We want a rooster tea kettle for the gift and kitchenware shops that take our country-style range: a stovetop whistling kettle that reads as a rooster from across the room, white with a red comb. Plan on 30,000 a year. It ships whole in a carton of 300 x 220 x 250 mm inside, the last being the height, and should weigh no more than 1.2 kg empty.

It has to take at least 1.7 litres and work on gas, ceramic and induction hobs, standing flat on at least 120 mm. Those hobs put 1 to 2 kW into the water. It should whistle over that whole range, with the lid staying down. People want to wipe a kettle out, so give them an opening of at least 90 mm. The lid must stay on when the kettle is tipped, yet come off with a pull of less than 30 N.

One hand has to lift it and pour, with no finger pushing harder than 7 N, and fill a 250 ml mug in about two seconds. Put down again, it should be ready to whistle without anyone touching the hot end. Leave at least 30 mm of free height under the grip for knuckles. The handle has to take a 100 N pull, because people yank kettles off the hob. Everything that water or steam touches must meet food-contact rules.

# The design

**What the hand and the hob ask for**

Full, the kettle weighs about 1.0 kg plus 1.9 kg of water, so 28 N in the hand. The 100 N pull is over three times that. A handle on the side would put the weight some 130 mm from the grip, which is 3.7 N m on the wrist. An arch over the middle avoids that and doubles as the bird's back, so I take the arch and run it down into a tail of three feathers.

Induction needs a magnetic base. Aluminium and 304 stainless fail there, and both would need a white coat anyway. Low-carbon steel with fired enamel gives the white, the food-safe inside and the induction heating in one. The body is one 0.8 mm pressing, about 0.57 kg (906 cm² of sheet). At 1.2 mm it would weigh 0.28 kg more and break the mass limit.

The belly is 190 mm across and 122 mm high, with a flat of 136 mm on the hob. The water may stand to the lower edge of the spout's port, 79 mm up, which makes about 1.9 litres.

**A head that is also the spout's cap**

The whistle needs all the steam, so something must close the spout. A loose whistle cap means touching the hot end. A trigger on the grip with a linkage works, but adds pieces to get dirty. The rooster already has a lever: its comb. I put the head on the spout, hinge it in the handle's front leg and let the comb pass through a slot in that leg. One finger draws the comb back and down, and the head lifts 50 degrees.

Could it fall shut by weight alone? A 50 g head hanging 30 mm ahead of its hinge presses on the mouth with about 0.6 N. Steam at 0.83 kPa on a 26.4 mm bore pushes back with 0.45 N, which leaves only 0.15 N to seal with. So it needs a spring: 1.3 mm stainless wire, five coils, 2.2 N mm per degree, wound up 45 degrees when fitted. That gives 99 N mm, or 3.7 N at 26.6 mm from the hinge, and the head's weight brings it to about 4 N. Fully open the torque is 95 x 2.2 = 209 N mm, or 4.6 N at the comb's tip, 45 mm out.

The whistle is a stainless capsule inside the head. Its flat front plate lies on the spout's ground lip, so it is seal and closed stop at once. It sits loosely on a brass insert against a silicone washer and can rock about 3 degrees, so it finds the lip despite welding errors. Three pairs of 4.6 mm holes stand in line across a chamber 5.8 mm deep. At 2 kW, 0.89 g of steam a second goes through 50 mm² at about 30 m/s. I estimate 0.83 kPa for both rows. Holes of 4.2 mm would hold back 1.2 kPa, enough to lift a loosely gripped lid. The steam leaves through the open beak.

**Keeping the lid down**

That 0.83 kPa also lifts the lid: over a circle of 116 mm it makes 9 N, far more than the lid weighs. A bayonet would hold it, but the lid would have to be turned to a mark. I use a spring strip under the lid with two hairpin legs that snap below a stainless ring. The ring is hemmed round the opening, covers the enamelled edge and leaves a bore of 107 mm. The lid has a coned plug 15 mm deep that leads it in, and a flat seat that stops on the ring. I estimate that the grip holds 14 to 18 N dry and 12 N wet.

The arch's underside is 36 mm above the knob. Lifted 25 mm, the lid is clear of the ring and leaves sideways, so it fits.

**Hanging the handle without piercing the vessel**

Screws through the wall would need seals. Instead, two 2 mm steel angles are welded on before enamelling, each with an M4 weld nut. Pockets in the handle's feet drop over them, and one cross screw holds each foot. The feet stand 1 mm off the body. The grip is 22 by 12 mm in phenolic, which stays rigid at boiling heat. Taken as a beam between screws 156 mm apart, 100 N gives 3,900 N mm and about 8 MPa. The front leg keeps 16 of its 22 mm beside the slot and only 8 beside the hub's pocket, but it stands nearly over its screw, where bending is small.

**Making it at 30,000 a year**

That volume pays for dies and moulds.

- The body is deep drawn, then necked in by spinning, so it stays round about one axis.
- The spout is drawn in three stages with a taper of 5.5 degrees a side, then cut open and ground flat at the mouth.
- The lid is drawn and necked in the same way as the body, then notched for the grip's legs.
- The brackets come off a progressive die. The lid's grip is bent on a multi-slide, with bend radii of at least four thicknesses.
- The rim ring is soft stainless, rolled shut after firing. The whistle's cup and plate are drawn, pierced and seamed together.
- The handle is pressed in phenolic, parted along the arch, with slides for feet and slot. This asks for 1 degree of draft.
- The head is injection moulded in red phenolic, parted along the comb, with a side core for its hollow. The knob is pressed round its insert.

The closing spring is coiled from hard wire, and the silicone washers are cut from sheet. I buy the screws, steel washers, spacer, weld nuts, lead-free brass inserts and the 3 mm rivet for the hinge.

**Order of assembly**

Weld the spout and brackets in one jig, test for leaks, then enamel. Hem the ring on the enamelled edge. Seam the whistle and screw it into the head. Put the spring in the head's hub, slide both into the handle and flare the rivet. Lower the handle over the brackets and drive its two screws. Build up the lid with knob and grip and press it on.

**Check against the brief**

- Carton: met, at about 252 x 190 x 220 mm.
- Mass: met, about 1.0 kg including enamel.
- Fill: met, about 1.9 litres.
- Hobs: the 136 mm flat meets the 120 mm, and the steel suits induction. Flatness after firing is to be tested. The tail overhangs the belly by 8 mm, so a wide gas flame would heat it. That needs a test too.
- Opening: met, 107 mm.
- Whistle from 1 to 2 kW: to be tested.
- Lid down at 2 kW: met by estimate. A nominal grip holds, and wet it has about 4 N to spare with the lid's weight. The loosest one, wet or dry, decides the size of the whistle's holes. With 4.2 mm holes the steam would lift with 13 N, and this grip would let the lid rise about a tenth of a millimetre and vent from about 1.8 kW, though the lid would stay on. A stiffer grip would be harder to pull off, so the holes are 4.6 mm: the lift is 13 x (4.2/4.6)⁴ = 9 N, and the loosest grip holds until 13 x (1.8/2)² = 10.5 N. Wider holes may sound weaker at 1 kW, and the lift is an estimate, so the whistle and the loosest grip have to be tested together.
- Lid pull: by estimate 18 to 23 N dry, and 26 N for the tightest grip on a rough ring, so under 30 N. To be tested, as is tipping.
- Finger force: met by calculation, about 5 N.
- Closing by itself: the worst case leaves about 2 N on the lip against 0.45 N of steam. To be tested.
- Mug in two seconds: a 20 mm port under 50 mm of water passes 0.6 x 314 mm² x 1.0 m/s = 0.19 litres a second, so 1.3 seconds. To be tested, since air must get back in past the port or the lid's ungasketed seat.
- Knuckle room: met, 36 mm.
- Handle pull: met in the grip by calculation, 8 MPa against about 70 MPa for phenolic in bending. Not shown for the feet, where only 2.4 mm of phenolic lies under each screw head: that has to be worked out before release, and tested at 100 N together with the welds on the 0.8 mm wall.
- Food contact: materials chosen for it; to be tested.

Two weak spots remain at the comb. Shut, its tip stands only about 2.5 mm proud of the leg's inner face, so a finger must find it. Fully open, it is 4 mm from the hot lid, so the finger belongs on top. More swing would bring it closer still. A fingertip curled round the comb could be burnt, so the need to keep fingers off the heat is missed. Stopping at 35 degrees would leave about 15 mm, but the wattle would then hang 9 mm below the spout's axis, in the way of the stream. Before release the hinge's place, the swing and the comb's shape have to be worked out together, so that the comb stops a finger's thickness from the lid, with its tip still proud of the leg when shut, the head still clear of the stream and no finger pushing harder than 7 N. The model doesn't have this yet.

design.py (build123d, millimetres) builds the pieces and their assembly, and ends with product, the parts list, where each made piece names the folder of its shop programs. Its other words: bodies: what moves as one, the first standing still; joins: how the copies of a body hold; joints: a tree, each at 0 in the pose drawn; holds_by: the pair that keeps a setting, or hand, or load; flexible: thin and springy; stops: copies that meet at the end of a range; springs: their two ends; order: each copy with the way it comes from, and how far; show: about six seconds of the product at work; set: formed after fitting; comes_out: pulls right out; bends: pressed aside as the other moves; yearly: how many are made in a year; spec: the ratings, loads, sizes and flows of such a product.

FILE: design.py
"""Rooster whistling kettle: enamel on steel, with a sprung head that caps the spout."""
from functools import cache
from math import asin, cos, degrees, radians, sin, sqrt, tan

from build123d import *


# Body: it holds about 1.9 litres below the spout's port
BODY_D, BODY_H = 190, 122
BELLY_R, BELLY_Z, CORNER_R = 76, 56.5, 4
BELLY_X = BODY_D / 2 - BELLY_R
WALL, OPENING_D = 0.8, 108.8  # enamelled, the opening clears the rim ring's collar by 0.7
ENAMEL_T = 0.15  # on each side of the steel
PORT_D, PORT_X = 20, -5  # low in the spout's root: at 0.2 litres a second the spout runs half full, under the open head

# Spout, from the middle of its mouth
MOUTH, SPOUT_RISE = (-113, 0, 115), 37
MOUTH_D, SPOUT_TAPER, SPOUT_L = 28, 5.5, 48
ROOT_R = 2
NOSE_R = 3.2  # the drawn end beyond the mouth; cut off square, it leaves a drip edge

# Rim ring
FOIL = 0.4  # stainless strip of the ring, the grip and the whistle's plate
RIM_D, RIM_R = 121.6, 2.1
RIM_BORE, BEAD_R, BEAD_LAP = 107, WALL / 2 + ENAMEL_T + FOIL, 2  # hemmed round the enamelled edge and flat under it

# Lid, from its seat
LID_D, LID_H, DOME_R, CURL_R = 119.4, 24, 92, 1.9
LID_WALL, LID_HOLE = 0.6, 6.6
CURL_X = LID_D / 2 - CURL_R
PLUG_D, PLUG_LAND, PLUG_END_D, PLUG_H, PLUG_R = 106, 3, 97, 15, 1  # necked in under the seat, and coned to lead in
GAP_W, GAP_SPAN, GAP_R = 14, 111, 2  # a notch in the plug for each leg of the grip; the seat stays whole
LID_LIFT, LID_CLEAR = 17, 25  # the plug is out of the ring; lifted clear, the lid leaves sideways under the arch

# Lid grip. Dry (friction 0.3 to 0.6) it holds 14 to 18 N of steam, lets go at 18 to 23 N and goes on at 15 to 26 N
GRIP_W, GRIP_R = 12, 1.6
GRIP_FLATS, GRIP_BENDS = (43.15, 20.7, 11, 3.5), (-90, 150, 65)  # half the back, stem, lead-in, holding ramp
GRIP_PRELOAD = 8  # free, the stems lean so many degrees further out; each nose gives 2.8 as it passes the ring
FLANGE_L, FLANGE_H, FLANGE_R = 83, 2.5, 2.4  # they stiffen the back

# Knob, from its foot
KNOB_H, KNOB_WAIST, KNOB_CROWN_R, KNOB_FLANK_R = 25, 11, 20.5, 12
BOSS_D, RECESS_D, RECESS_H, RECESS_R = 12.5, 18.5, 17, 1
INSERT_D, INSERT_L, INSERT_THREAD, GROOVE_Z, GROOVE_R, GROOVE_H = 6, 20, 12, 15, 1.5, 0.4

# The insert stands through the lid, so the screw tightens on metal and the soft washer keeps its squeeze
SOFT_T, SOFT_FITTED = 3, 2.65  # squeezed 12% on bare steel, 22% on the enamel
INSERT_PROUD = LID_WALL + SOFT_FITTED

# M4 pan head screws ISO 7045, wide washer ISO 7093, wave washers DIN 137 and spacer
SCREW_D, SCREW_PITCH, SCREW_L, SCREW_HEAD_D, SCREW_HEAD_H = 4, 0.7, 10, 8, 3.1
SCREW_HEAD_R, CROSS_L, CROSS_W, CROSS_H = 1.6, 4.4, 1, 2
WASHER_D, WASHER_BORE, WASHER_T, WAVE_D, WAVE_T = 12, 4.3, 1, 9, 0.5
SPACER_D, SPACER_L, KNOB_SCREW_L = 8, 10, 20

# Brackets, welded in one jig that locates in the opening and the spout's mouth
BRACKET_T, BRACKET_W, BRACKET_FOOT, BRACKET_BEND_R = 2, 10, 12, 1
EAR_Y, EAR_HOLE_Z, EAR_HOLE_D = 5, 9, 4.5
NUT_D, NUT_L = 8, 5  # round M4 weld nut behind the ear
BRACKET_ANGLES = (-42, 46)  # from the vertical, round the belly

# Handle, in side view from a point on the kettle's axis. An edge is (start, heading, moves), as for contour().
HANDLE_Z, HANDLE_W, HANDLE_EDGE_R, DRAFT, FOOT_GAP = 120, 22, 2.2, 1, 1
ARCH_OUTER = ((-103.5, 2.9), 90 - SPOUT_RISE, [27, (3, 41), (63, -63), (104, -77), (68, -35), (3, 27), (25, -50), (54, -45)])
ARCH_INNER = ((-60.8, -6), 135, [(50, -96), (88, -81), (59, -38), (39, -67)])
FOOT_HEEL = (-75, -14.5)
FEATHERS = [(((88.5, 17), -25, [(24, -101), (44, -35)]), 19.5), (((95, -8), -40, [(22, -115)]), 17)]  # edge, width
FEATHER_ROOT, FEATHER_EDGE_R = (65, -18), 1.8
TAIL_HOLLOWS, TAIL_HOLLOW_W = [((90.5, 9), 12), ((92.5, -14), 10)], 9  # (inner end, length)
COUNTERBORE_D, COUNTERBORE_H = 9.6, 3.6  # on the far side
CLEAR_D = 4.8  # the two holes take up 0.8 in the brackets' pitch
POCKET_L, POCKET_ENDS, POCKET_PLAY = 27.5, (10.5, 7.5), 0.6
WELD_ROOM = 3  # a chamfer at each pocket's mouth clears an enamelled fillet of 2
POCKET_LEAN = (EAR_HOLE_Z - BRACKET_W / 2) * sin(radians(DRAFT))
SLOT_W, SLOT_REACH = 6.2, 50.5  # the comb's slot, from the pivot
HUB_PLAY, HUB_ROOM, HUB_REACH, SILL_H = 0.5, 9.5, 13.5, 12

# Head, in side view: y along the spout's axis from the head's rim, x across it toward the comb
OVERLAP = 2  # of the rim over the spout's mouth
PIVOT = (26.6, -6.2)
SWING = 50  # the whole head stands above the spout's axis, and the comb stops 4 mm short of the lid
SKULL_R, SKULL_L, SKULL_X, SKULL_TILT, RIM_DRAFT = 19.8, 36, 2.3, 7.5, 4
COMB_CENTRE, COMB_R, COMB_INNER_R, CROOK_R, NECK_TILT = (20.5, -12.5), 50.5, 42.3, 3.7, 3
LOBES, LOBE_R, LOBE_FROM, LOBE_STEP, LAST_LOBE = 8, 6, 20, 12.5, 160
TIP_ANGLE, TIP_L, TIP_EDGE_R = 14, 8.2, 1.5
COMB_T, COMB_EDGE_R, CREST_R, CREST_SLOPE, CREST_RUN_OUT, NOTCH_R = 3.6, 1, 2.6, 22, 2, 0.4
HUB_R, HUB_W = 7, 13.5
HUB_NOSE, HUB_BLEND_R = 7, 5  # the hub's shoulder blends into the comb
GAPE = (-8.5, 26.5)  # where the halves of the beak meet
BEAK = [  # stations (ahead of the gape, lip above the gape, height, width)
    [(-2, -0.3, 11.5, 15), (5.5, 3.2, 6.3, 9.5), (11, 5.6, 1.4, 1.6)],
    [(-5, 0.5, -6.5, 15), (3, -2, -4.8, 9.5), (6.5, -6.6, -1.4, 1.6)],
]
LIP_SHARE = 0.25  # of a station's height lies between the lip and the widest line
THROAT_X, THROAT_H, THROAT_W, THROAT_R, THROAT_L = -6.3, 8.5, 10, 3, 32.5  # the steam's way out through the beak
EYE, EYE_R = (3.7, 22.7, 14.2), 2
BROW, BROW_W, BROW_H = [(5, 30.2), (12.5, 26.9), (14, 16.6), (8.8, 17.4), (4.3, 16.8)], 0.9, 0.6
CHEEK = ((-0.4, 6.5, 18), (-2.3, 16.4, 16.3), 3.8)  # a drop: round end, tip, radius
WATTLE = ((-20, 4.2, 0), (-10.5, 17, 0), 3.8)
ARBOR_D, HUB_EAR, SPRING_SEAT = 9.5, 4.8, 7.2
SOCKET = [(15.5, 0), (15.1, 2), (15, 5), (13.2, 7), (13, 11)]  # (radius, y) round the spout and the whistle
HOLLOW_X, HOLLOW_R, HOLLOW_L = 2.5, 10, 25  # the steam chamber's far end

# Whistle: a seamed capsule with three pairs of holes in line, 6 mm apart. It holds back 0.2 kPa at 1 kW and 0.8 kPa at 2 kW
WHISTLE_D, WHISTLE_H, WHISTLE_R, PLATE_D, SEAM_W = 25, 7, 1.6, 29.4, 0.9
CUP_T = 0.8  # bears the blow when the head snaps shut
JETS, JET_D, JET_X = 3, 4.6, 8.5  # with 4.2 the steam would lift a loosely gripped lid
WHISTLE_BORE, WHISTLE_PLAY = 6.4, 0.5  # it rocks 3 degrees on a soft washer, and lies flat on a mouth that is 1.3 out of place
SEAM_R = FOIL + CUP_T / 2
POST_D, POST_Y = 12, OVERLAP + WHISTLE_H + SOFT_T

# Pivot: semi-tubular rivet DIN 6791, flared in the near cheek and free in the hub
PIN_D, PIN_BORE, FLARE_D, FLARE_H = 3, 1.9, 4.6, 0.6
PIN_GRIP, PIN_HEAD_D, PIN_HEAD_H, PIN_BORE_H = 20, 6, 0.9, 1.6
PIN_HOLE, PIN_END_PLAY, HUB_BORE = 3.1, 0.2, 3.2

# Torsion spring, 2.2 N mm a degree: shut, 4 N on the spout's lip; the comb's tip takes 2.5 N to start and 5 N fully open
WIRE_D, COIL_R, COIL_PITCH, COILS, PRELOAD = 1.3, 6, 1.35, 5, 45
LEG_SEATS, LEG_TILTS = (SPRING_SEAT, HUB_R + HUB_PLAY), (5, 6)  # of the head's leg and the handle's leg
WRAP = 360 * COILS + 90 - sum(LEG_TILTS)
COIL_H = COIL_PITCH * WRAP / 360
LEGS = [(seat - (COIL_R + WIRE_D / 2) * cos(radians(tilt))) / sin(radians(tilt)) for seat, tilt in zip(LEG_SEATS, LEG_TILTS)]

# Places
SPOUT_AT = Pos(MOUTH) * Rot(0, SPOUT_RISE - 90, 0)
HEAD_AT = SPOUT_AT * Pos(0, 0, -OVERLAP) * Rot(90, 0, 0)
PIVOT_AT = HEAD_AT * Pos(PIVOT)
HANDLE_AT = Pos(0, 0, HANDLE_Z) * Rot(90, 0, 0)
IN_HANDLE = HANDLE_AT.inverse()
BRACKETS_AT = [Pos(side * BELLY_X, 0, BELLY_Z) * Rot(0, angle, 0) * Pos(0, 0, BELLY_R) for side, angle in zip((-1, 1), BRACKET_ANGLES)]
NUTS_AT = [at * Pos(0, EAR_Y - BRACKET_T, EAR_HOLE_Z) * Rot(90, 0, 0) for at in BRACKETS_AT]
SCREWS_AT = [at * Pos(0, HANDLE_W / 2 - COUNTERBORE_H, EAR_HOLE_Z) * Rot(-90, 0, 0) for at in BRACKETS_AT]
LID_AT = Pos(0, 0, BODY_H + ENAMEL_T + FOIL)
SPRING_AT = PIVOT_AT * Pos(0, 0, (COIL_H - HUB_EAR) / 2) * Rot(0, 0, LEG_TILTS[0] - 90)
ALONG_SPOUT = Plane(SPOUT_AT).z_dir
KNOB_AT = LID_AT * Pos(0, 0, LID_H)
INSERT_IN_KNOB = Pos(0, 0, -INSERT_PROUD)
INSERT_IN_HEAD = Pos(0, OVERLAP - WHISTLE_PLAY) * Rot(-90, 0, 0)
WASHER_AT = KNOB_AT * INSERT_IN_KNOB * Pos(0, 0, -WASHER_T)
GRIP_AT = WASHER_AT * Pos(0, 0, -SPACER_L - FOIL)

UP = (Align.CENTER, Align.CENTER, Align.MIN)
DOWN = (Align.CENTER, Align.CENTER, Align.MAX)


def contour(start, heading, moves):
    """A smooth line from start. Each move is a straight (its length) or a bend (radius, degrees to the left)."""
    at, way = Vector(start), Vector(1, 0).rotate(Axis.Z, heading)
    with BuildLine() as line:
        for move in moves:
            edge = JernArc(at, way, *move) if isinstance(move, tuple) else Line(at, at + way * move)
            at, way = edge @ 1, edge % 1
    return line.wire()


def sheet_section(start, heading, moves, thickness):
    """The section of a sheet that lies to the left of a contour in (x, z)."""
    with BuildSketch(Plane.XZ) as section:
        with BuildLine():
            add(contour(start, heading, moves))
            offset(amount=thickness, side=Side.LEFT)
        make_face()
    return section.sketch


def round_sheet(start, heading, moves, thickness=FOIL):
    with BuildPart() as part:
        revolve(sheet_section(start, heading, moves, thickness).face())
    return part.part


@cache
def belly(inset=0):
    """The body's form, so far inside its outer skin."""
    with BuildPart() as form:
        with BuildSketch(Plane.XZ) as half:
            with Locations((BELLY_X, BELLY_Z)):
                Circle(BELLY_R - inset)
            with Locations((0, inset)):
                Rectangle(BODY_D, BODY_H - 2 * inset, align=Align.MIN, mode=Mode.INTERSECT)
            fillet(half.vertices().filter_by_position(Axis.X, 1, BELLY_R), CORNER_R - inset)
        revolve()
    return form.part


def make_body():
    with BuildPart() as body:
        add(belly())
        add(belly(WALL), mode=Mode.SUBTRACT)
        with Locations((0, 0, BODY_H)):
            Hole(OPENING_D / 2, 2 * WALL)
        with Locations(SPOUT_AT * Pos(PORT_X, 0)):
            Hole(PORT_D / 2, SPOUT_L)
    return body.part


@cache
def horn(inset=0):
    """The spout's form, blended into the body's, so far inside the outer skin."""
    with BuildPart() as form:
        with BuildSketch(Plane.XZ) as half:
            flank = [(MOUTH_D / 2 - inset - z * tan(radians(SPOUT_TAPER)), z) for z in (-SPOUT_L - inset, NOSE_R - inset)]
            Polygon((0, -SPOUT_L - inset), *flank, (0, NOSE_R - inset), align=None)
            fillet(half.vertices().sort_by_distance(flank[1])[0], NOSE_R - inset)
        cone = revolve()
        ball = add(SPOUT_AT.inverse() * belly(inset))
        fillet(new_edges(cone, ball, combined=form.part), ROOT_R + inset)
    return form.part


def make_spout():
    """Its flared root stands on the body, and is ground to blend after welding."""
    with BuildPart() as spout:
        add(horn())
        add(SPOUT_AT.inverse() * belly(), mode=Mode.SUBTRACT)
        add(horn(WALL), mode=Mode.SUBTRACT)
        split(bisect_by=Plane.XY, keep=Keep.BOTTOM)
    return spout.part


def make_bracket():
    """An angle: its foot is welded to the body, its ear carries a weld nut."""
    with BuildPart() as bracket:
        with BuildSketch(Plane.YZ):
            with BuildLine():
                FilletPolyline((EAR_Y - BRACKET_FOOT, 0), (EAR_Y, 0), (EAR_Y, EAR_HOLE_Z), radius=BRACKET_BEND_R + BRACKET_T)
                offset(amount=BRACKET_T, side=Side.LEFT)
            make_face()
        extrude(amount=BRACKET_W / 2, both=True)
        with Locations(Pos(0, EAR_Y, EAR_HOLE_Z) * Rot(90, 0, 0)):
            Cylinder(BRACKET_W / 2, BRACKET_T, align=UP)
            Hole(EAR_HOLE_D / 2)
    return bracket.part


def make_rim_ring():
    """Covers the edge of the opening, and is rolled shut under it to the thickness of the enamelled sheet."""
    return round_sheet((RIM_D / 2, ENAMEL_T + FOIL - RIM_R), 90, [(RIM_R, 90), (RIM_D - RIM_BORE) / 2 - RIM_R - BEAD_R, (BEAD_R, 180), BEAD_LAP])


@cache
def dome(inset=0):
    """The lid's form, so far inside its outer skin."""
    with BuildPart() as form:
        with BuildSketch(Plane.XZ) as half:
            with Locations((0, CURL_R - sqrt((DOME_R - CURL_R) ** 2 - CURL_X**2))):
                Circle(DOME_R - inset)
            with Locations((0, inset)):
                Rectangle(LID_D, LID_H - 2 * inset, align=Align.MIN, mode=Mode.INTERSECT)
            fillet(half.vertices().sort_by(Axis.X)[-1], CURL_R - inset)
            neck = PLUG_D / 2 - inset
            Polygon((0, inset), (0, -PLUG_H), (PLUG_END_D / 2 - inset, -PLUG_H), (neck, -PLUG_LAND), (neck, inset), align=None)
            fillet(half.vertices().sort_by_distance((neck, inset))[0], PLUG_R + inset)
            fillet(half.vertices().sort_by_distance((neck, -PLUG_LAND))[0], CURL_R - inset)
        revolve()
    return form.part


def make_lid():
    """One pressing: dome, rolled edge, flat seat and plug."""
    with BuildPart() as lid:
        add(dome())
        add(dome(LID_WALL), mode=Mode.SUBTRACT)
        Hole(LID_HOLE / 2)
        with BuildSketch(Plane.XY.offset(CURL_R)):
            RectangleRounded(GAP_SPAN, GAP_W, GAP_R)
        extrude(amount=-CURL_R - PLUG_H, mode=Mode.SUBTRACT)
    return lid.part


def make_lid_grip():
    """A channel under the knob's screw with a hairpin leg at each end, as it sits: the ramps press under the rim ring."""
    leg, flange = [GRIP_FLATS[0]], [GRIP_W / 2, (FLANGE_R, -90), FLANGE_H]
    for angle, flat in zip(GRIP_BENDS, GRIP_FLATS[1:]):
        leg += [(GRIP_R + FOIL if angle > 0 else GRIP_R, angle), flat]
    with BuildPart() as grip:
        extrude(sheet_section((0, 0), 0, leg, FOIL), GRIP_W / 2, both=True)
        mirror(about=Plane.YZ)
        extrude(sheet_section((0, 0), 0, flange, FOIL).rotate(Axis.Z, 90), FLANGE_L / 2, both=True)
        mirror(about=Plane.XZ)
        Hole(WASHER_BORE / 2)
    return grip.part


def make_insert(threaded=True):
    """Closed at its far end, with a groove that keys it in the knob or the head."""
    with BuildPart() as insert:
        Cylinder(INSERT_D / 2, INSERT_L, align=UP)  # without its knurl
        with Locations((0, 0, GROOVE_Z)):
            Torus(INSERT_D / 2 - GROOVE_H + GROOVE_R, GROOVE_R, mode=Mode.SUBTRACT)
        if threaded:
            Hole(SCREW_D / 2, INSERT_THREAD)
    return insert.part


def make_knob():
    with BuildPart() as knob:
        with BuildSketch(Plane.XZ) as half:
            Rectangle(KNOB_H, 2 * KNOB_H, align=Align.MIN)
            for side in (1, -1):
                with Locations((0, KNOB_WAIST + side * (KNOB_H - KNOB_WAIST - KNOB_CROWN_R))):
                    Circle(KNOB_CROWN_R, mode=Mode.INTERSECT)
            fillet(half.vertices().sort_by(Axis.X)[-1], KNOB_FLANK_R)
            with Locations(((RECESS_D + BOSS_D) / 4, 0)):
                Trapezoid((RECESS_D - BOSS_D) / 2, RECESS_H, 90 - DRAFT, align=(Align.CENTER, Align.MIN), mode=Mode.SUBTRACT)
            fillet(half.vertices().filter_by_position(Axis.Y, RECESS_H - RECESS_R, RECESS_H + RECESS_R), RECESS_R)
        revolve()
        add(INSERT_IN_KNOB * make_insert(threaded=False), mode=Mode.SUBTRACT)
    return knob.part


def slab(edges, corners, width, radius):
    """A drafted slab with the given edges rounded; straight lines through the lists of corners close its outline."""
    with BuildPart() as part:
        with BuildSketch():
            with BuildLine():
                add(edges)
                for points in corners:
                    Polyline(points)
            make_face()
        extrude(amount=width / 2)
        draft(part.faces().filter_by(Plane.XY, reverse=True), Plane.XY, DRAFT)
        fillet(part.faces().sort_by(Axis.Z)[-1].edges().filter_by(GeomType.CIRCLE), radius)
        mirror(about=Plane.XY)
    return part.part


@cache
def handle_form():
    """Arch, front foot and three tail feathers, with the holes for the pivot pin and the screws."""
    outer, inner = contour(*ARCH_OUTER), contour(*ARCH_INNER)
    with BuildPart() as form:
        add(slab([outer, inner], [[outer @ 0, FOOT_HEEL, inner @ 0], [outer @ 1, inner @ 1]], HANDLE_W, HANDLE_EDGE_R))
        for edge, width in FEATHERS:
            feather = contour(*edge)
            add(slab([feather], [[feather @ 1, FEATHER_ROOT, feather @ 0]], width, FEATHER_EDGE_R))
        for turn, end_d in ((180, PIN_HEAD_D), (0, FLARE_D)):
            with Locations(IN_HANDLE * PIVOT_AT * Rot(turn, 0, 0) * Pos(0, 0, HANDLE_W / 2)):
                CounterBoreHole(PIN_HOLE / 2, end_d / 2 + PIN_END_PLAY, (HANDLE_W - PIN_GRIP) / 2, HANDLE_W / 2)
        with Locations([IN_HANDLE * at * Pos(0, 0, COUNTERBORE_H) for at in SCREWS_AT]):
            CounterBoreHole(CLEAR_D / 2, COUNTERBORE_D / 2, COUNTERBORE_H, HANDLE_W / 2)
    return form.part


def pocket(side, at, end):
    """Fits over a bracket and its welds from above; its far wall lies against the ear."""
    hole, reach = (at * Pos(0, 0, EAR_HOLE_Z)).position, BRACKET_W / 2 + POCKET_PLAY
    with BuildPart() as room:
        with BuildSketch(Plane.XY.offset(hole.Z + EAR_HOLE_Z)):
            with Locations((hole.X + end, EAR_Y - POCKET_LEAN)):
                Rectangle(POCKET_L, BRACKET_FOOT + POCKET_PLAY, align=Align.MAX)
        extrude(amount=-2 * POCKET_L, taper=-DRAFT)
        with BuildSketch(Plane(at)), Locations((BRACKET_W / 2 + WELD_ROOM, EAR_Y - BRACKET_FOOT / 2)):
            Rectangle(2 * BRACKET_W, BRACKET_FOOT + 2 * WELD_ROOM, align=(Align.MAX, Align.CENTER))
        extrude(amount=2 * WELD_ROOM, taper=45)
        split(bisect_by=Plane(at).offset(EAR_HOLE_Z + reach), keep=Keep.BOTTOM)
        split(bisect_by=Plane(at * Rot(0, side * 90, 0)).offset(-reach))
    return room.part


@cache
def foot_room():
    """What the feet leave free: the body, the spout, a pocket over each bracket and the hollows of the tail."""
    with BuildPart() as room:
        add(SPOUT_AT * horn(-FOOT_GAP))
        add([pocket(*foot) for foot in zip((-1, 1), BRACKETS_AT, POCKET_ENDS)])
        for end, length in TAIL_HOLLOWS:
            with BuildSketch(HANDLE_AT * Pos(end) * Rot(0, 0, -SPOUT_RISE) * Rot(90, 0, 0)):
                RectangleRounded(length, TAIL_HOLLOW_W, HANDLE_EDGE_R)
            extrude(amount=2 * POCKET_L, taper=-DRAFT)
    return IN_HANDLE * room.part


@cache
def comb_room():
    """The hub's pocket and the comb's slot, open along the spout; the sill behind them clears the hub and stops its shoulder."""
    with BuildPart() as room:
        for width, reach in ((HUB_W + HUB_PLAY, HUB_REACH), (SLOT_W, SLOT_REACH)):
            with BuildSketch(Plane.XZ.offset(HUB_ROOM)):
                with Locations((-HUB_R - HUB_PLAY, 0)):
                    Rectangle(HUB_R + HUB_PLAY + reach, width, align=(Align.MIN, Align.CENTER))
            extrude(amount=-2 * SLOT_REACH, taper=-DRAFT / 2)
        with BuildSketch():
            with Locations(Rot(0, 0, -SWING) * Pos(HUB_R, SILL_H)):
                Rectangle(HANDLE_W, HANDLE_W, align=(Align.MIN, Align.MAX))
            Circle(HUB_R + HUB_PLAY, mode=Mode.SUBTRACT)
        extrude(amount=HANDLE_W, both=True, mode=Mode.SUBTRACT)
    return IN_HANDLE * PIVOT_AT * room.part


def make_handle():
    with BuildPart() as handle:
        add(handle_form())
        add(foot_room(), mode=Mode.SUBTRACT)
        add(comb_room(), mode=Mode.SUBTRACT)
    return handle.part


def skull(proud=0):
    with BuildPart() as egg:
        with BuildSketch():
            Ellipse(SKULL_R + proud, SKULL_L + proud)
            split(bisect_by=Plane.YZ)
        revolve(axis=Axis.Y)
    return Pos(SKULL_X, 0) * Rot(0, 0, -SKULL_TILT) * egg.part

def drop(end, tip, radius, tip_radius=0.6):
    """A teardrop with its round end about one point and its tip about another."""
    along = Vector(tip) - Vector(end)
    lean = (radius - tip_radius) / along.length
    normal = Vector(sqrt(1 - lean**2), lean)
    with BuildPart() as part:
        with BuildSketch(Plane.XZ):
            with BuildLine():
                flank = Line(normal * radius, normal * tip_radius + (0, along.length))
                TangentArc(flank @ 0, (0, -radius), tangent=-(flank % 0))
                TangentArc(flank @ 1, (0, along.length + tip_radius), tangent=flank % 1)
                Line((0, -radius), (0, along.length + tip_radius))
            make_face()
        revolve()
    inward = along.cross(Vector(SKULL_X, 0) - Vector(end)).cross(along)
    return Plane(end, x_dir=inward, z_dir=along) * part.part

def beak_half(stations):
    with BuildPart() as half:
        for ahead, lip, height, width in stations:
            widest, back = (lip + LIP_SHARE * height, 0), -90 if height > 0 else 90
            with BuildSketch(Plane.XZ.offset(-ahead)):
                with BuildLine():
                    for share, start in ((1 - LIP_SHARE, back), (LIP_SHARE, -back)):
                        EllipticalCenterArc(widest, share * abs(height), width / 2, start, arc_size=180)
                make_face()
        loft()
    return Pos(GAPE) * Rot(0, 0, SPOUT_RISE) * half.part


def comb():
    """A web with a beaded, scalloped crest; its free end is the lever."""
    lobe, notch = LOBE_R - CREST_R, NOTCH_R + CREST_R
    dip = degrees(asin(COMB_R * sin(radians(LOBE_STEP / 2)) / (lobe + notch)))
    tip = Vector(COMB_CENTRE) + Vector(COMB_R, 0).rotate(Axis.Z, LOBE_FROM) - Vector(TIP_L, lobe).rotate(Axis.Z, TIP_ANGLE)
    first = LOBE_FROM + 90 + LOBE_STEP / 2 + dip - TIP_ANGLE
    scallop = [(notch, -2 * dip), (lobe, 2 * dip + LOBE_STEP)]
    crest = contour(tip, TIP_ANGLE, [TIP_L, (lobe, first), *scallop * (LOBES - 2), scallop[0], (lobe, LAST_LOBE), LOBE_R])
    with BuildSketch() as window:
        with Locations(COMB_CENTRE):
            Circle(COMB_INNER_R)
        split(bisect_by=Plane((PIVOT[0] + HUB_R, PIVOT[1] + SILL_H), z_dir=Vector(1, 0).rotate(Axis.Z, -NECK_TILT)))
        fillet(window.vertices().sort_by(Axis.Y)[-1], CROOK_R)
    with BuildPart() as bead:
        with BuildSketch(Plane(tip, x_dir=(crest % 0).rotate(Axis.Z, 90), z_dir=crest % 0)):
            with BuildLine():
                arc = CenterArc((0, 0), CREST_R, 90 - CREST_SLOPE, 180 + 2 * CREST_SLOPE)
                Polyline(arc @ 1, arc @ 1 + (arc % 1) * CREST_RUN_OUT, arc @ 0 - (arc % 0) * CREST_RUN_OUT, arc @ 0)
            make_face()
        sweep(path=crest)
        fillet(bead.faces().sort_by_distance(tip)[0].edges().sort_by(SortBy.LENGTH)[-1], TIP_EDGE_R)
    with BuildPart() as part:
        with BuildSketch():
            with BuildLine():
                add(crest)
                Polyline(crest @ 1, (SKULL_R, HUB_NOSE / 2), (PIVOT[0] + HUB_R, HUB_NOSE / 2), crest @ 0)
            make_face()
            add(window.sketch, mode=Mode.SUBTRACT)
        extrude(amount=COMB_T / 2, both=True)
        rim = part.edges().filter_by(Plane.XY).filter_by(lambda edge: window.wire().distance_to(edge @ 0.5) < COMB_T / 2 + 0.01)
        fillet(rim, COMB_EDGE_R)
        add(bead.part)
    return part.part


@cache
def head_form():
    with BuildPart() as brows:
        with BuildSketch():
            SlotArc(Edge.make_three_point_arc(*BROW[:3]), BROW_W)
            SlotArc(Edge.make_three_point_arc(*BROW[2:]), BROW_W)
        extrude(amount=SKULL_R, both=True)
        add(skull(BROW_H), mode=Mode.INTERSECT)
    with BuildPart() as hub:
        with BuildSketch():
            Circle(HUB_R)
            Rectangle(2 * HUB_R, HUB_NOSE - PIVOT[1], align=(Align.CENTER, Align.MIN))
        extrude(amount=HUB_W / 2, taper=DRAFT)
        with Locations((0, HUB_NOSE - PIVOT[1], HUB_W / 2)):
            Cylinder(HUB_BLEND_R, 3 * HUB_R, rotation=(0, -90, 0), mode=Mode.SUBTRACT)
        mirror(about=Plane.XY)
        ear = Plane.XY.offset(HUB_W / 2 - HUB_EAR)
        with BuildSketch(ear), Locations((0, SPRING_SEAT)):  # the spring's room
            Rectangle(3 * HUB_R, 3 * HUB_R, align=(Align.CENTER, Align.MAX))
        extrude(amount=-HUB_W, taper=-DRAFT, mode=Mode.SUBTRACT)
        with BuildSketch(ear):
            Circle(ARBOR_D / 2)
        extrude(amount=HUB_EAR - HUB_W, taper=DRAFT)
        with BuildSketch(ear):
            Circle(HUB_BORE / 2)
        extrude(amount=HUB_W, both=True, taper=-DRAFT / 2, mode=Mode.SUBTRACT)
    with BuildPart() as form:
        add(skull())
        for side in (1, -1):
            split(bisect_by=Plane.ZX.rotated((side * RIM_DRAFT, 0, 0)))
            end, tip, eye = [(x, y, side * z) for x, y, z in (*CHEEK[:2], EYE)]
            add(drop(end, tip, CHEEK[2]))
            with Locations(eye):
                Sphere(EYE_R, rotation=(0, side * 90, 0))
        add(brows.part)
        add(drop(*WATTLE))
        add([beak_half(stations) for stations in BEAK])
        add(comb())
        with Locations(PIVOT):
            add(hub.part)
    return form.part


@cache
def head_hollow():
    """From the rim inward: the socket for spout and whistle, the steam chamber round the whistle's post, and the throat."""
    radius, depth = SOCKET[-1]
    with BuildPart() as room:
        with BuildSketch():
            Polygon((0, 0), *SOCKET, (0, depth), align=None)
        revolve(axis=Axis.Y)
        with BuildSketch(Plane.XZ.offset(-depth)):
            Circle(radius)
        with BuildSketch(Plane.XZ.offset(-HOLLOW_L)), Locations((HOLLOW_X, 0)):
            Circle(HOLLOW_R)
        loft()
        with BuildSketch(Plane.XZ.offset(-THROAT_L)), Locations((THROAT_X, 0)):
            RectangleRounded(THROAT_H, THROAT_W, THROAT_R)
        extrude(amount=THROAT_L - depth, taper=-DRAFT)
        with BuildSketch(Plane.XZ.offset(-POST_Y)):
            Circle(POST_D / 2)
        extrude(amount=-THROAT_L, taper=-DRAFT / 2, mode=Mode.SUBTRACT)
    return room.part


def make_head():
    with BuildPart() as head:
        add(head_form())
        add(head_hollow(), mode=Mode.SUBTRACT)
        add(INSERT_IN_HEAD * make_insert(threaded=False), mode=Mode.SUBTRACT)
    return head.part


def pierced(shell):
    """Cup or plate of the whistle, with the jet holes and the bore for the insert."""
    with BuildPart() as part:
        add(shell, rotation=(0, 0, 180 / JETS))
        Hole(WHISTLE_BORE / 2)
        with PolarLocations(JET_X, JETS):
            Hole(JET_D / 2)
    return part.part


def cup_shell(brim_d):
    wall, brim = WHISTLE_H - WHISTLE_R - CUP_T - 2 * FOIL, (brim_d - WHISTLE_D) / 2 - FOIL
    return round_sheet((0, WHISTLE_H - CUP_T), 0, [WHISTLE_D / 2 - WHISTLE_R, (WHISTLE_R - CUP_T, -90), wall, (CUP_T + FOIL, 90), brim], CUP_T)


def make_whistle_cup():
    """The whistle's chamber; its brim lies on the plate."""
    return pierced(cup_shell(PLATE_D - 2 * SEAM_R))


def make_whistle_plate():
    """Its flat face shuts the spout, and its rim is seamed over the cup's brim."""
    return pierced(round_sheet((0, 0), 0, [PLATE_D / 2 - SEAM_R, (SEAM_R, 180), SEAM_W]))


def ring(outside, bore, height):
    with BuildPart() as part:
        Cylinder(outside / 2, height, align=UP)
        Hole(bore / 2)
    return part.part


def make_soft_washer():
    return ring(WASHER_D, INSERT_D, SOFT_T)  # before it is squeezed


def make_washer():
    return ring(WASHER_D, WASHER_BORE, WASHER_T)


def make_spacer():
    return ring(SPACER_D, WASHER_BORE, SPACER_L)


def make_weld_nut():
    return ring(NUT_D, SCREW_D, NUT_L)


def make_wave_washer():
    return ring(WAVE_D, WASHER_BORE, WAVE_T)  # without its wave


def make_pivot_pin():
    """From under its head, as set."""
    with BuildPart() as pin:
        Cylinder(PIN_HEAD_D / 2, PIN_HEAD_H, align=DOWN)
        Cylinder(PIN_D / 2, PIN_GRIP, align=UP)
        with Locations((0, 0, PIN_GRIP + FLARE_H)):
            Cylinder(FLARE_D / 2, FLARE_H, align=DOWN)
            ends = pin.edges().filter_by(GeomType.CIRCLE).sort_by(Axis.Z)
            fillet([ends[0], ends[-1]], FLARE_H / 2)
            Hole(PIN_BORE / 2, PIN_BORE_H)
    return pin.part


def spring_path():
    """From the tip of the head's leg, which bears under the comb, round the coil, to the tip of the handle's leg."""
    with BuildLine() as wire:
        coil = Helix(COIL_PITCH, COIL_H, COIL_R, direction=(0, 0, -1), lefthand=True)
        Line((-COIL_R, LEGS[0]), coil @ 0)
        PolarLine(coil @ 1, LEGS[1], WRAP - 90)
    return wire.wire()


def make_spring():
    path = spring_path()
    with BuildPart() as spring:
        with BuildSketch(Plane(path @ 0, z_dir=path % 0)):
            Circle(WIRE_D / 2)
        sweep(path=path)
    return spring.part


def make_screw(length=SCREW_L):
    with BuildPart() as screw:
        Cylinder(SCREW_HEAD_D / 2, SCREW_HEAD_H, align=UP)
        fillet(screw.edges().sort_by(Axis.Z)[-1], SCREW_HEAD_R)
        Cylinder(SCREW_D / 2, length, align=DOWN)
        with BuildSketch(Plane.XY.offset(SCREW_HEAD_H)):  # cross recess
            Rectangle(CROSS_L, CROSS_W)
            Rectangle(CROSS_W, CROSS_L)
        extrude(amount=-CROSS_H, mode=Mode.SUBTRACT)
    return screw.part


if __name__ == "__main__":
    bracket, nut, screw, wave_washer = make_bracket(), make_weld_nut(), make_screw(), make_wave_washer()
    insert, soft_washer = make_insert(), make_soft_washer()
    assembly = Compound(children=[
        Location() * make_body(),  # Body-1
        SPOUT_AT * make_spout(),  # Spout-1
        *[at * bracket for at in BRACKETS_AT],  # Bracket
        *[at * nut for at in NUTS_AT],  # Weld nut
        Pos(0, 0, BODY_H) * make_rim_ring(),  # Rim ring-1
        HANDLE_AT * make_handle(),  # Handle-1
        *[at * wave_washer for at in SCREWS_AT],  # Wave washer
        *[at * Pos(0, 0, WAVE_T) * screw for at in SCREWS_AT],  # Handle screw
        PIVOT_AT * Pos(0, 0, -PIN_GRIP / 2) * make_pivot_pin(),  # Pivot pin-1
        SPRING_AT * make_spring(),  # Torsion spring-1
        HEAD_AT * make_head(),  # Head-1
        SPOUT_AT * make_whistle_cup(),  # Whistle cup-1
        SPOUT_AT * make_whistle_plate(),  # Whistle plate-1
        LID_AT * make_lid(),  # Lid-1
        KNOB_AT * make_knob(),  # Knob-1
        KNOB_AT * INSERT_IN_KNOB * insert,  # Insert-1
        HEAD_AT * INSERT_IN_HEAD * insert,  # Insert-2
        KNOB_AT * Pos(0, 0, -LID_WALL - SOFT_T) * soft_washer,  # Soft washer-1
        SPOUT_AT * Pos(0, 0, WHISTLE_H) * soft_washer,  # Soft washer-2
        HEAD_AT * INSERT_IN_HEAD * Rot(180, 0, 0) * screw,  # Whistle screw-1
        WASHER_AT * make_washer(),  # Washer-1
        GRIP_AT * Pos(0, 0, FOIL) * make_spacer(),  # Spacer-1
        GRIP_AT * make_lid_grip(),  # Lid grip-1
        GRIP_AT * Rot(180, 0, 0) * make_screw(KNOB_SCREW_L),  # Knob screw-1
    ])

product = {
    "name": "Rooster whistling kettle",
    "yearly": 30000,
    "pieces": {
        "Body": {"folder": "body", "material": "steel DC01", "finish": "white paint"},
        "Spout": {"folder": "spout", "material": "steel DC01", "finish": "white paint"},
        "Bracket": {"folder": "bracket", "material": "steel DC01", "finish": "white paint"},
        "Rim ring": {"folder": "rim_ring", "material": "stainless steel 304", "finish": "stainless steel", "set": True},
        "Handle": {"folder": "handle", "material": "bakelite", "finish": "black plastic"},
        "Head": {"folder": "head", "material": "bakelite", "finish": "#9c1212 plastic"},
        "Whistle cup": {"folder": "whistle_cup", "material": "stainless steel 304", "finish": "stainless steel"},
        "Whistle plate": {"folder": "whistle_plate", "material": "stainless steel 304", "finish": "stainless steel", "set": True},
        "Torsion spring": {"folder": "torsion_spring", "material": "stainless spring steel 301", "finish": "stainless steel"},
        "Lid": {"folder": "lid", "material": "steel DC01", "finish": "white paint"},
        "Lid grip": {"folder": "lid_grip", "material": "stainless spring steel 301", "finish": "stainless steel", "flexible": True},
        "Knob": {"folder": "knob", "material": "bakelite", "finish": "#a84a48 paint"},
        "Soft washer": {"folder": "soft_washer", "material": "silicone", "finish": "white rubber"},
        "Insert": {"bought": "moulded-in lead-free brass insert M4 x 20, 6 across, closed, knurled", "material": "brass", "finish": "brass",
                   "grams": 3.6, "threads": [{"male": False, "d": SCREW_D, "pitch": SCREW_PITCH, "from": [0, 0, 0], "to": [0, 0, INSERT_THREAD]}]},
        "Weld nut": {"bought": "round weld nut M4, 8 across, 5 long, unplated", "material": "cold-heading steel C10C", "finish": "white paint",
                     "grams": 1.6, "threads": [{"male": False, "d": SCREW_D, "pitch": SCREW_PITCH, "from": [0, 0, 0], "to": [0, 0, NUT_L]}]},
        "Pivot pin": {"bought": "semi-tubular rivet DIN 6791 3 x 22, stainless A2", "material": "stainless steel 304",
                      "finish": "stainless steel", "grams": 1.3, "set": True},
        "Wave washer": {"bought": "DIN137 M4", "material": "stainless spring steel 301", "finish": "stainless steel"},
        "Handle screw": {"bought": "ISO7045 M4x10", "material": "stainless steel 304", "finish": "stainless steel"},
        "Knob screw": {"bought": "ISO7045 M4x20", "material": "stainless steel 304", "finish": "stainless steel"},
        "Whistle screw": {"bought": "ISO7045 M4x10", "material": "stainless steel 304", "finish": "stainless steel"},
        "Spacer": {"bought": "round spacer 8 x 4.3 x 10, stainless A2", "material": "stainless steel 304", "finish": "stainless steel", "grams": 2.8},
        "Washer": {"bought": "wide washer ISO 7093 M4", "material": "stainless steel 304", "finish": "stainless steel", "grams": 0.8},
    },
    "bodies": {
        "kettle": ["Body-1"],
        "head": ["Head-1", "Insert-2", "Soft washer-2", "Whistle cup-1", "Whistle plate-1", "Whistle screw-1"],
        "lid": ["Lid-1", "Lid grip-1", "Knob-1", "Insert-1", "Soft washer-1", "Washer-1", "Spacer-1", "Knob screw-1"],
    },
    "joins": [
        ["Spout-1", "Body-1", "weld"],  # TIG seam round the root, ground smooth
        ["Bracket-1", "Body-1", "weld"],  # TIG fillets of 1.5 across the foot's toe and heel, clear of the spout's seam
        ["Bracket-2", "Body-1", "weld"],
        ["Weld nut-1", "Bracket-1", "weld"],  # projection weld
        ["Weld nut-2", "Bracket-2", "weld"],
        ["Rim ring-1", "Body-1", "crimp"],
        ["Knob-1", "Insert-1", "overmould"],
        ["Head-1", "Insert-2", "overmould"],
        ["Whistle plate-1", "Whistle cup-1", "crimp"],  # on pins that keep the holes in line
        ["Pivot pin-1", "Handle-1", "stake"],  # flared to a stop, so that it doesn't squeeze the cheeks
    ],
    "joints": [
        {"name": "head", "type": "hinge", "on": "kettle", "moves": "head", "at": PIVOT_AT.position, "axis": [0, 1, 0], "range": [0, SWING]},
        {"name": "lid", "type": "slide", "on": "kettle", "moves": "lid", "at": LID_AT.position, "axis": [0, 0, 1], "range": [0, LID_LIFT],
         "comes_out": True, "holds_by": ["Lid grip-1", "Rim ring-1"]},
    ],
    "stops": [
        {"joint": "head", "at": 0, "between": ["Whistle plate-1", "Spout-1"]},
        {"joint": "head", "at": SWING, "between": ["Head-1", "Handle-1"]},
        {"joint": "lid", "at": 0, "between": ["Lid-1", "Rim ring-1"]},
    ],
    "bends": [["Lid grip-1", "Rim ring-1"]],
    "springs": [{"copy": "Torsion spring-1", "from": ["kettle", (SPRING_AT * spring_path()) @ 1], "to": ["head", (SPRING_AT * spring_path()) @ 0]}],
    "order": [
        {"put": ["Body-1"]},
        {"put": ["Spout-1"], "from": ALONG_SPOUT, "travel": 20},
        *[{"group": f"bracket {n}", "steps": [{"put": [f"Bracket-{n}"]}, {"put": [f"Weld nut-{n}"], "from": [0, -1, 0], "travel": 20}]}
          for n in (1, 2)],
        *[{"put": [f"@bracket {n}"], "from": [0, 0, 1], "travel": 30} for n in (1, 2)],
        {"put": ["Rim ring-1"], "from": [0, 0, 1], "travel": 20},  # after the welded body is enamelled
        {"group": "whistle", "steps": [{"put": ["Whistle cup-1"]}, {"put": ["Whistle plate-1"], "from": -ALONG_SPOUT, "travel": 20}]},
        {"group": "head", "steps": [
            {"put": ["Insert-2"]},
            {"put": ["Head-1"], "from": ALONG_SPOUT, "travel": 40},  # moulded on
            {"put": ["Soft washer-2"], "from": -ALONG_SPOUT, "travel": 30},
            {"put": ["@whistle"], "from": -ALONG_SPOUT, "travel": 30},
            {"put": ["Whistle screw-1"], "from": -ALONG_SPOUT, "travel": 30},  # tight on the insert, with a food-grade locking patch
            {"put": ["Torsion spring-1"], "from": [0, 1, 0], "travel": 30},
        ]},
        {"group": "handle", "steps": [
            {"put": ["Handle-1"]},
            {"put": ["@head"], "from": ALONG_SPOUT, "travel": 40},  # with the spring held wound by its preload
            {"put": ["Pivot pin-1"], "from": [0, 1, 0], "travel": 30},
        ]},
        {"put": ["@handle"], "path": [[-1, 0, 3], [0, 0, 60]]},
        {"put": ["Wave washer-1", "Wave washer-2"], "from": [0, 1, 0], "travel": 20},
        {"put": ["Handle screw-1", "Handle screw-2"], "from": [0, 1, 0], "travel": 20},
        {"group": "knob", "steps": [{"put": ["Insert-1"]}, {"put": ["Knob-1"], "from": [0, 0, 1], "travel": 20}]},  # moulded on
        {"group": "lid", "steps": [
            {"put": ["Lid-1"]},
            {"put": ["@knob"], "from": [0, 0, 1], "travel": 20},
            *[{"put": [name], "from": [0, 0, -1], "travel": 55} for name in ("Soft washer-1", "Washer-1", "Spacer-1", "Lid grip-1", "Knob screw-1")],
        ]},
        {"put": ["@lid"], "path": [[0, 0, LID_CLEAR], [0, -BODY_D, 0]]},
    ],
    "show": [
        {"move": {"lid": LID_LIFT}, "seconds": 1},
        {"move": {"lid": 0}, "seconds": 1},
        {"move": {"head": SWING}, "seconds": 1.5},
        {"move": {"head": 0}, "seconds": 0.5},
        {"move": {"head": SWING}, "seconds": 1.5},
        {"move": {"head": 0}, "seconds": 0.5},
    ],
    "spec": {
        "size": [250, BODY_D, 220],
        "grams": 1000,  # with about 80 g of enamel
        "loads": [{"on": "Handle-1", "newtons": 100, "way": [0, 0, 1], "at": [0, 0, 208]}, {"joint": "head", "newtons": 30}],
        "hot": {"Body-1": 100, "Spout-1": 100, "Lid-1": 100, "Whistle cup-1": 100, "Whistle plate-1": 100},  # in boiling water or steam
        "flows": [
            {"of": "water", "bar": 0, "in": [0, 0, BELLY_Z], "out": (SPOUT_AT * Pos(0, 0, -MOUTH_D / 4)).position,
             "open": {"head": SWING}, "bore": 20},
            {"of": "steam", "bar": 0.008, "in": [0, 0, BODY_H - 20], "out": (HEAD_AT * Pos(GAPE[0], HOLLOW_L - 2)).position,
             "open": {"head": 0}, "bore": 4},
        ],
    },
}
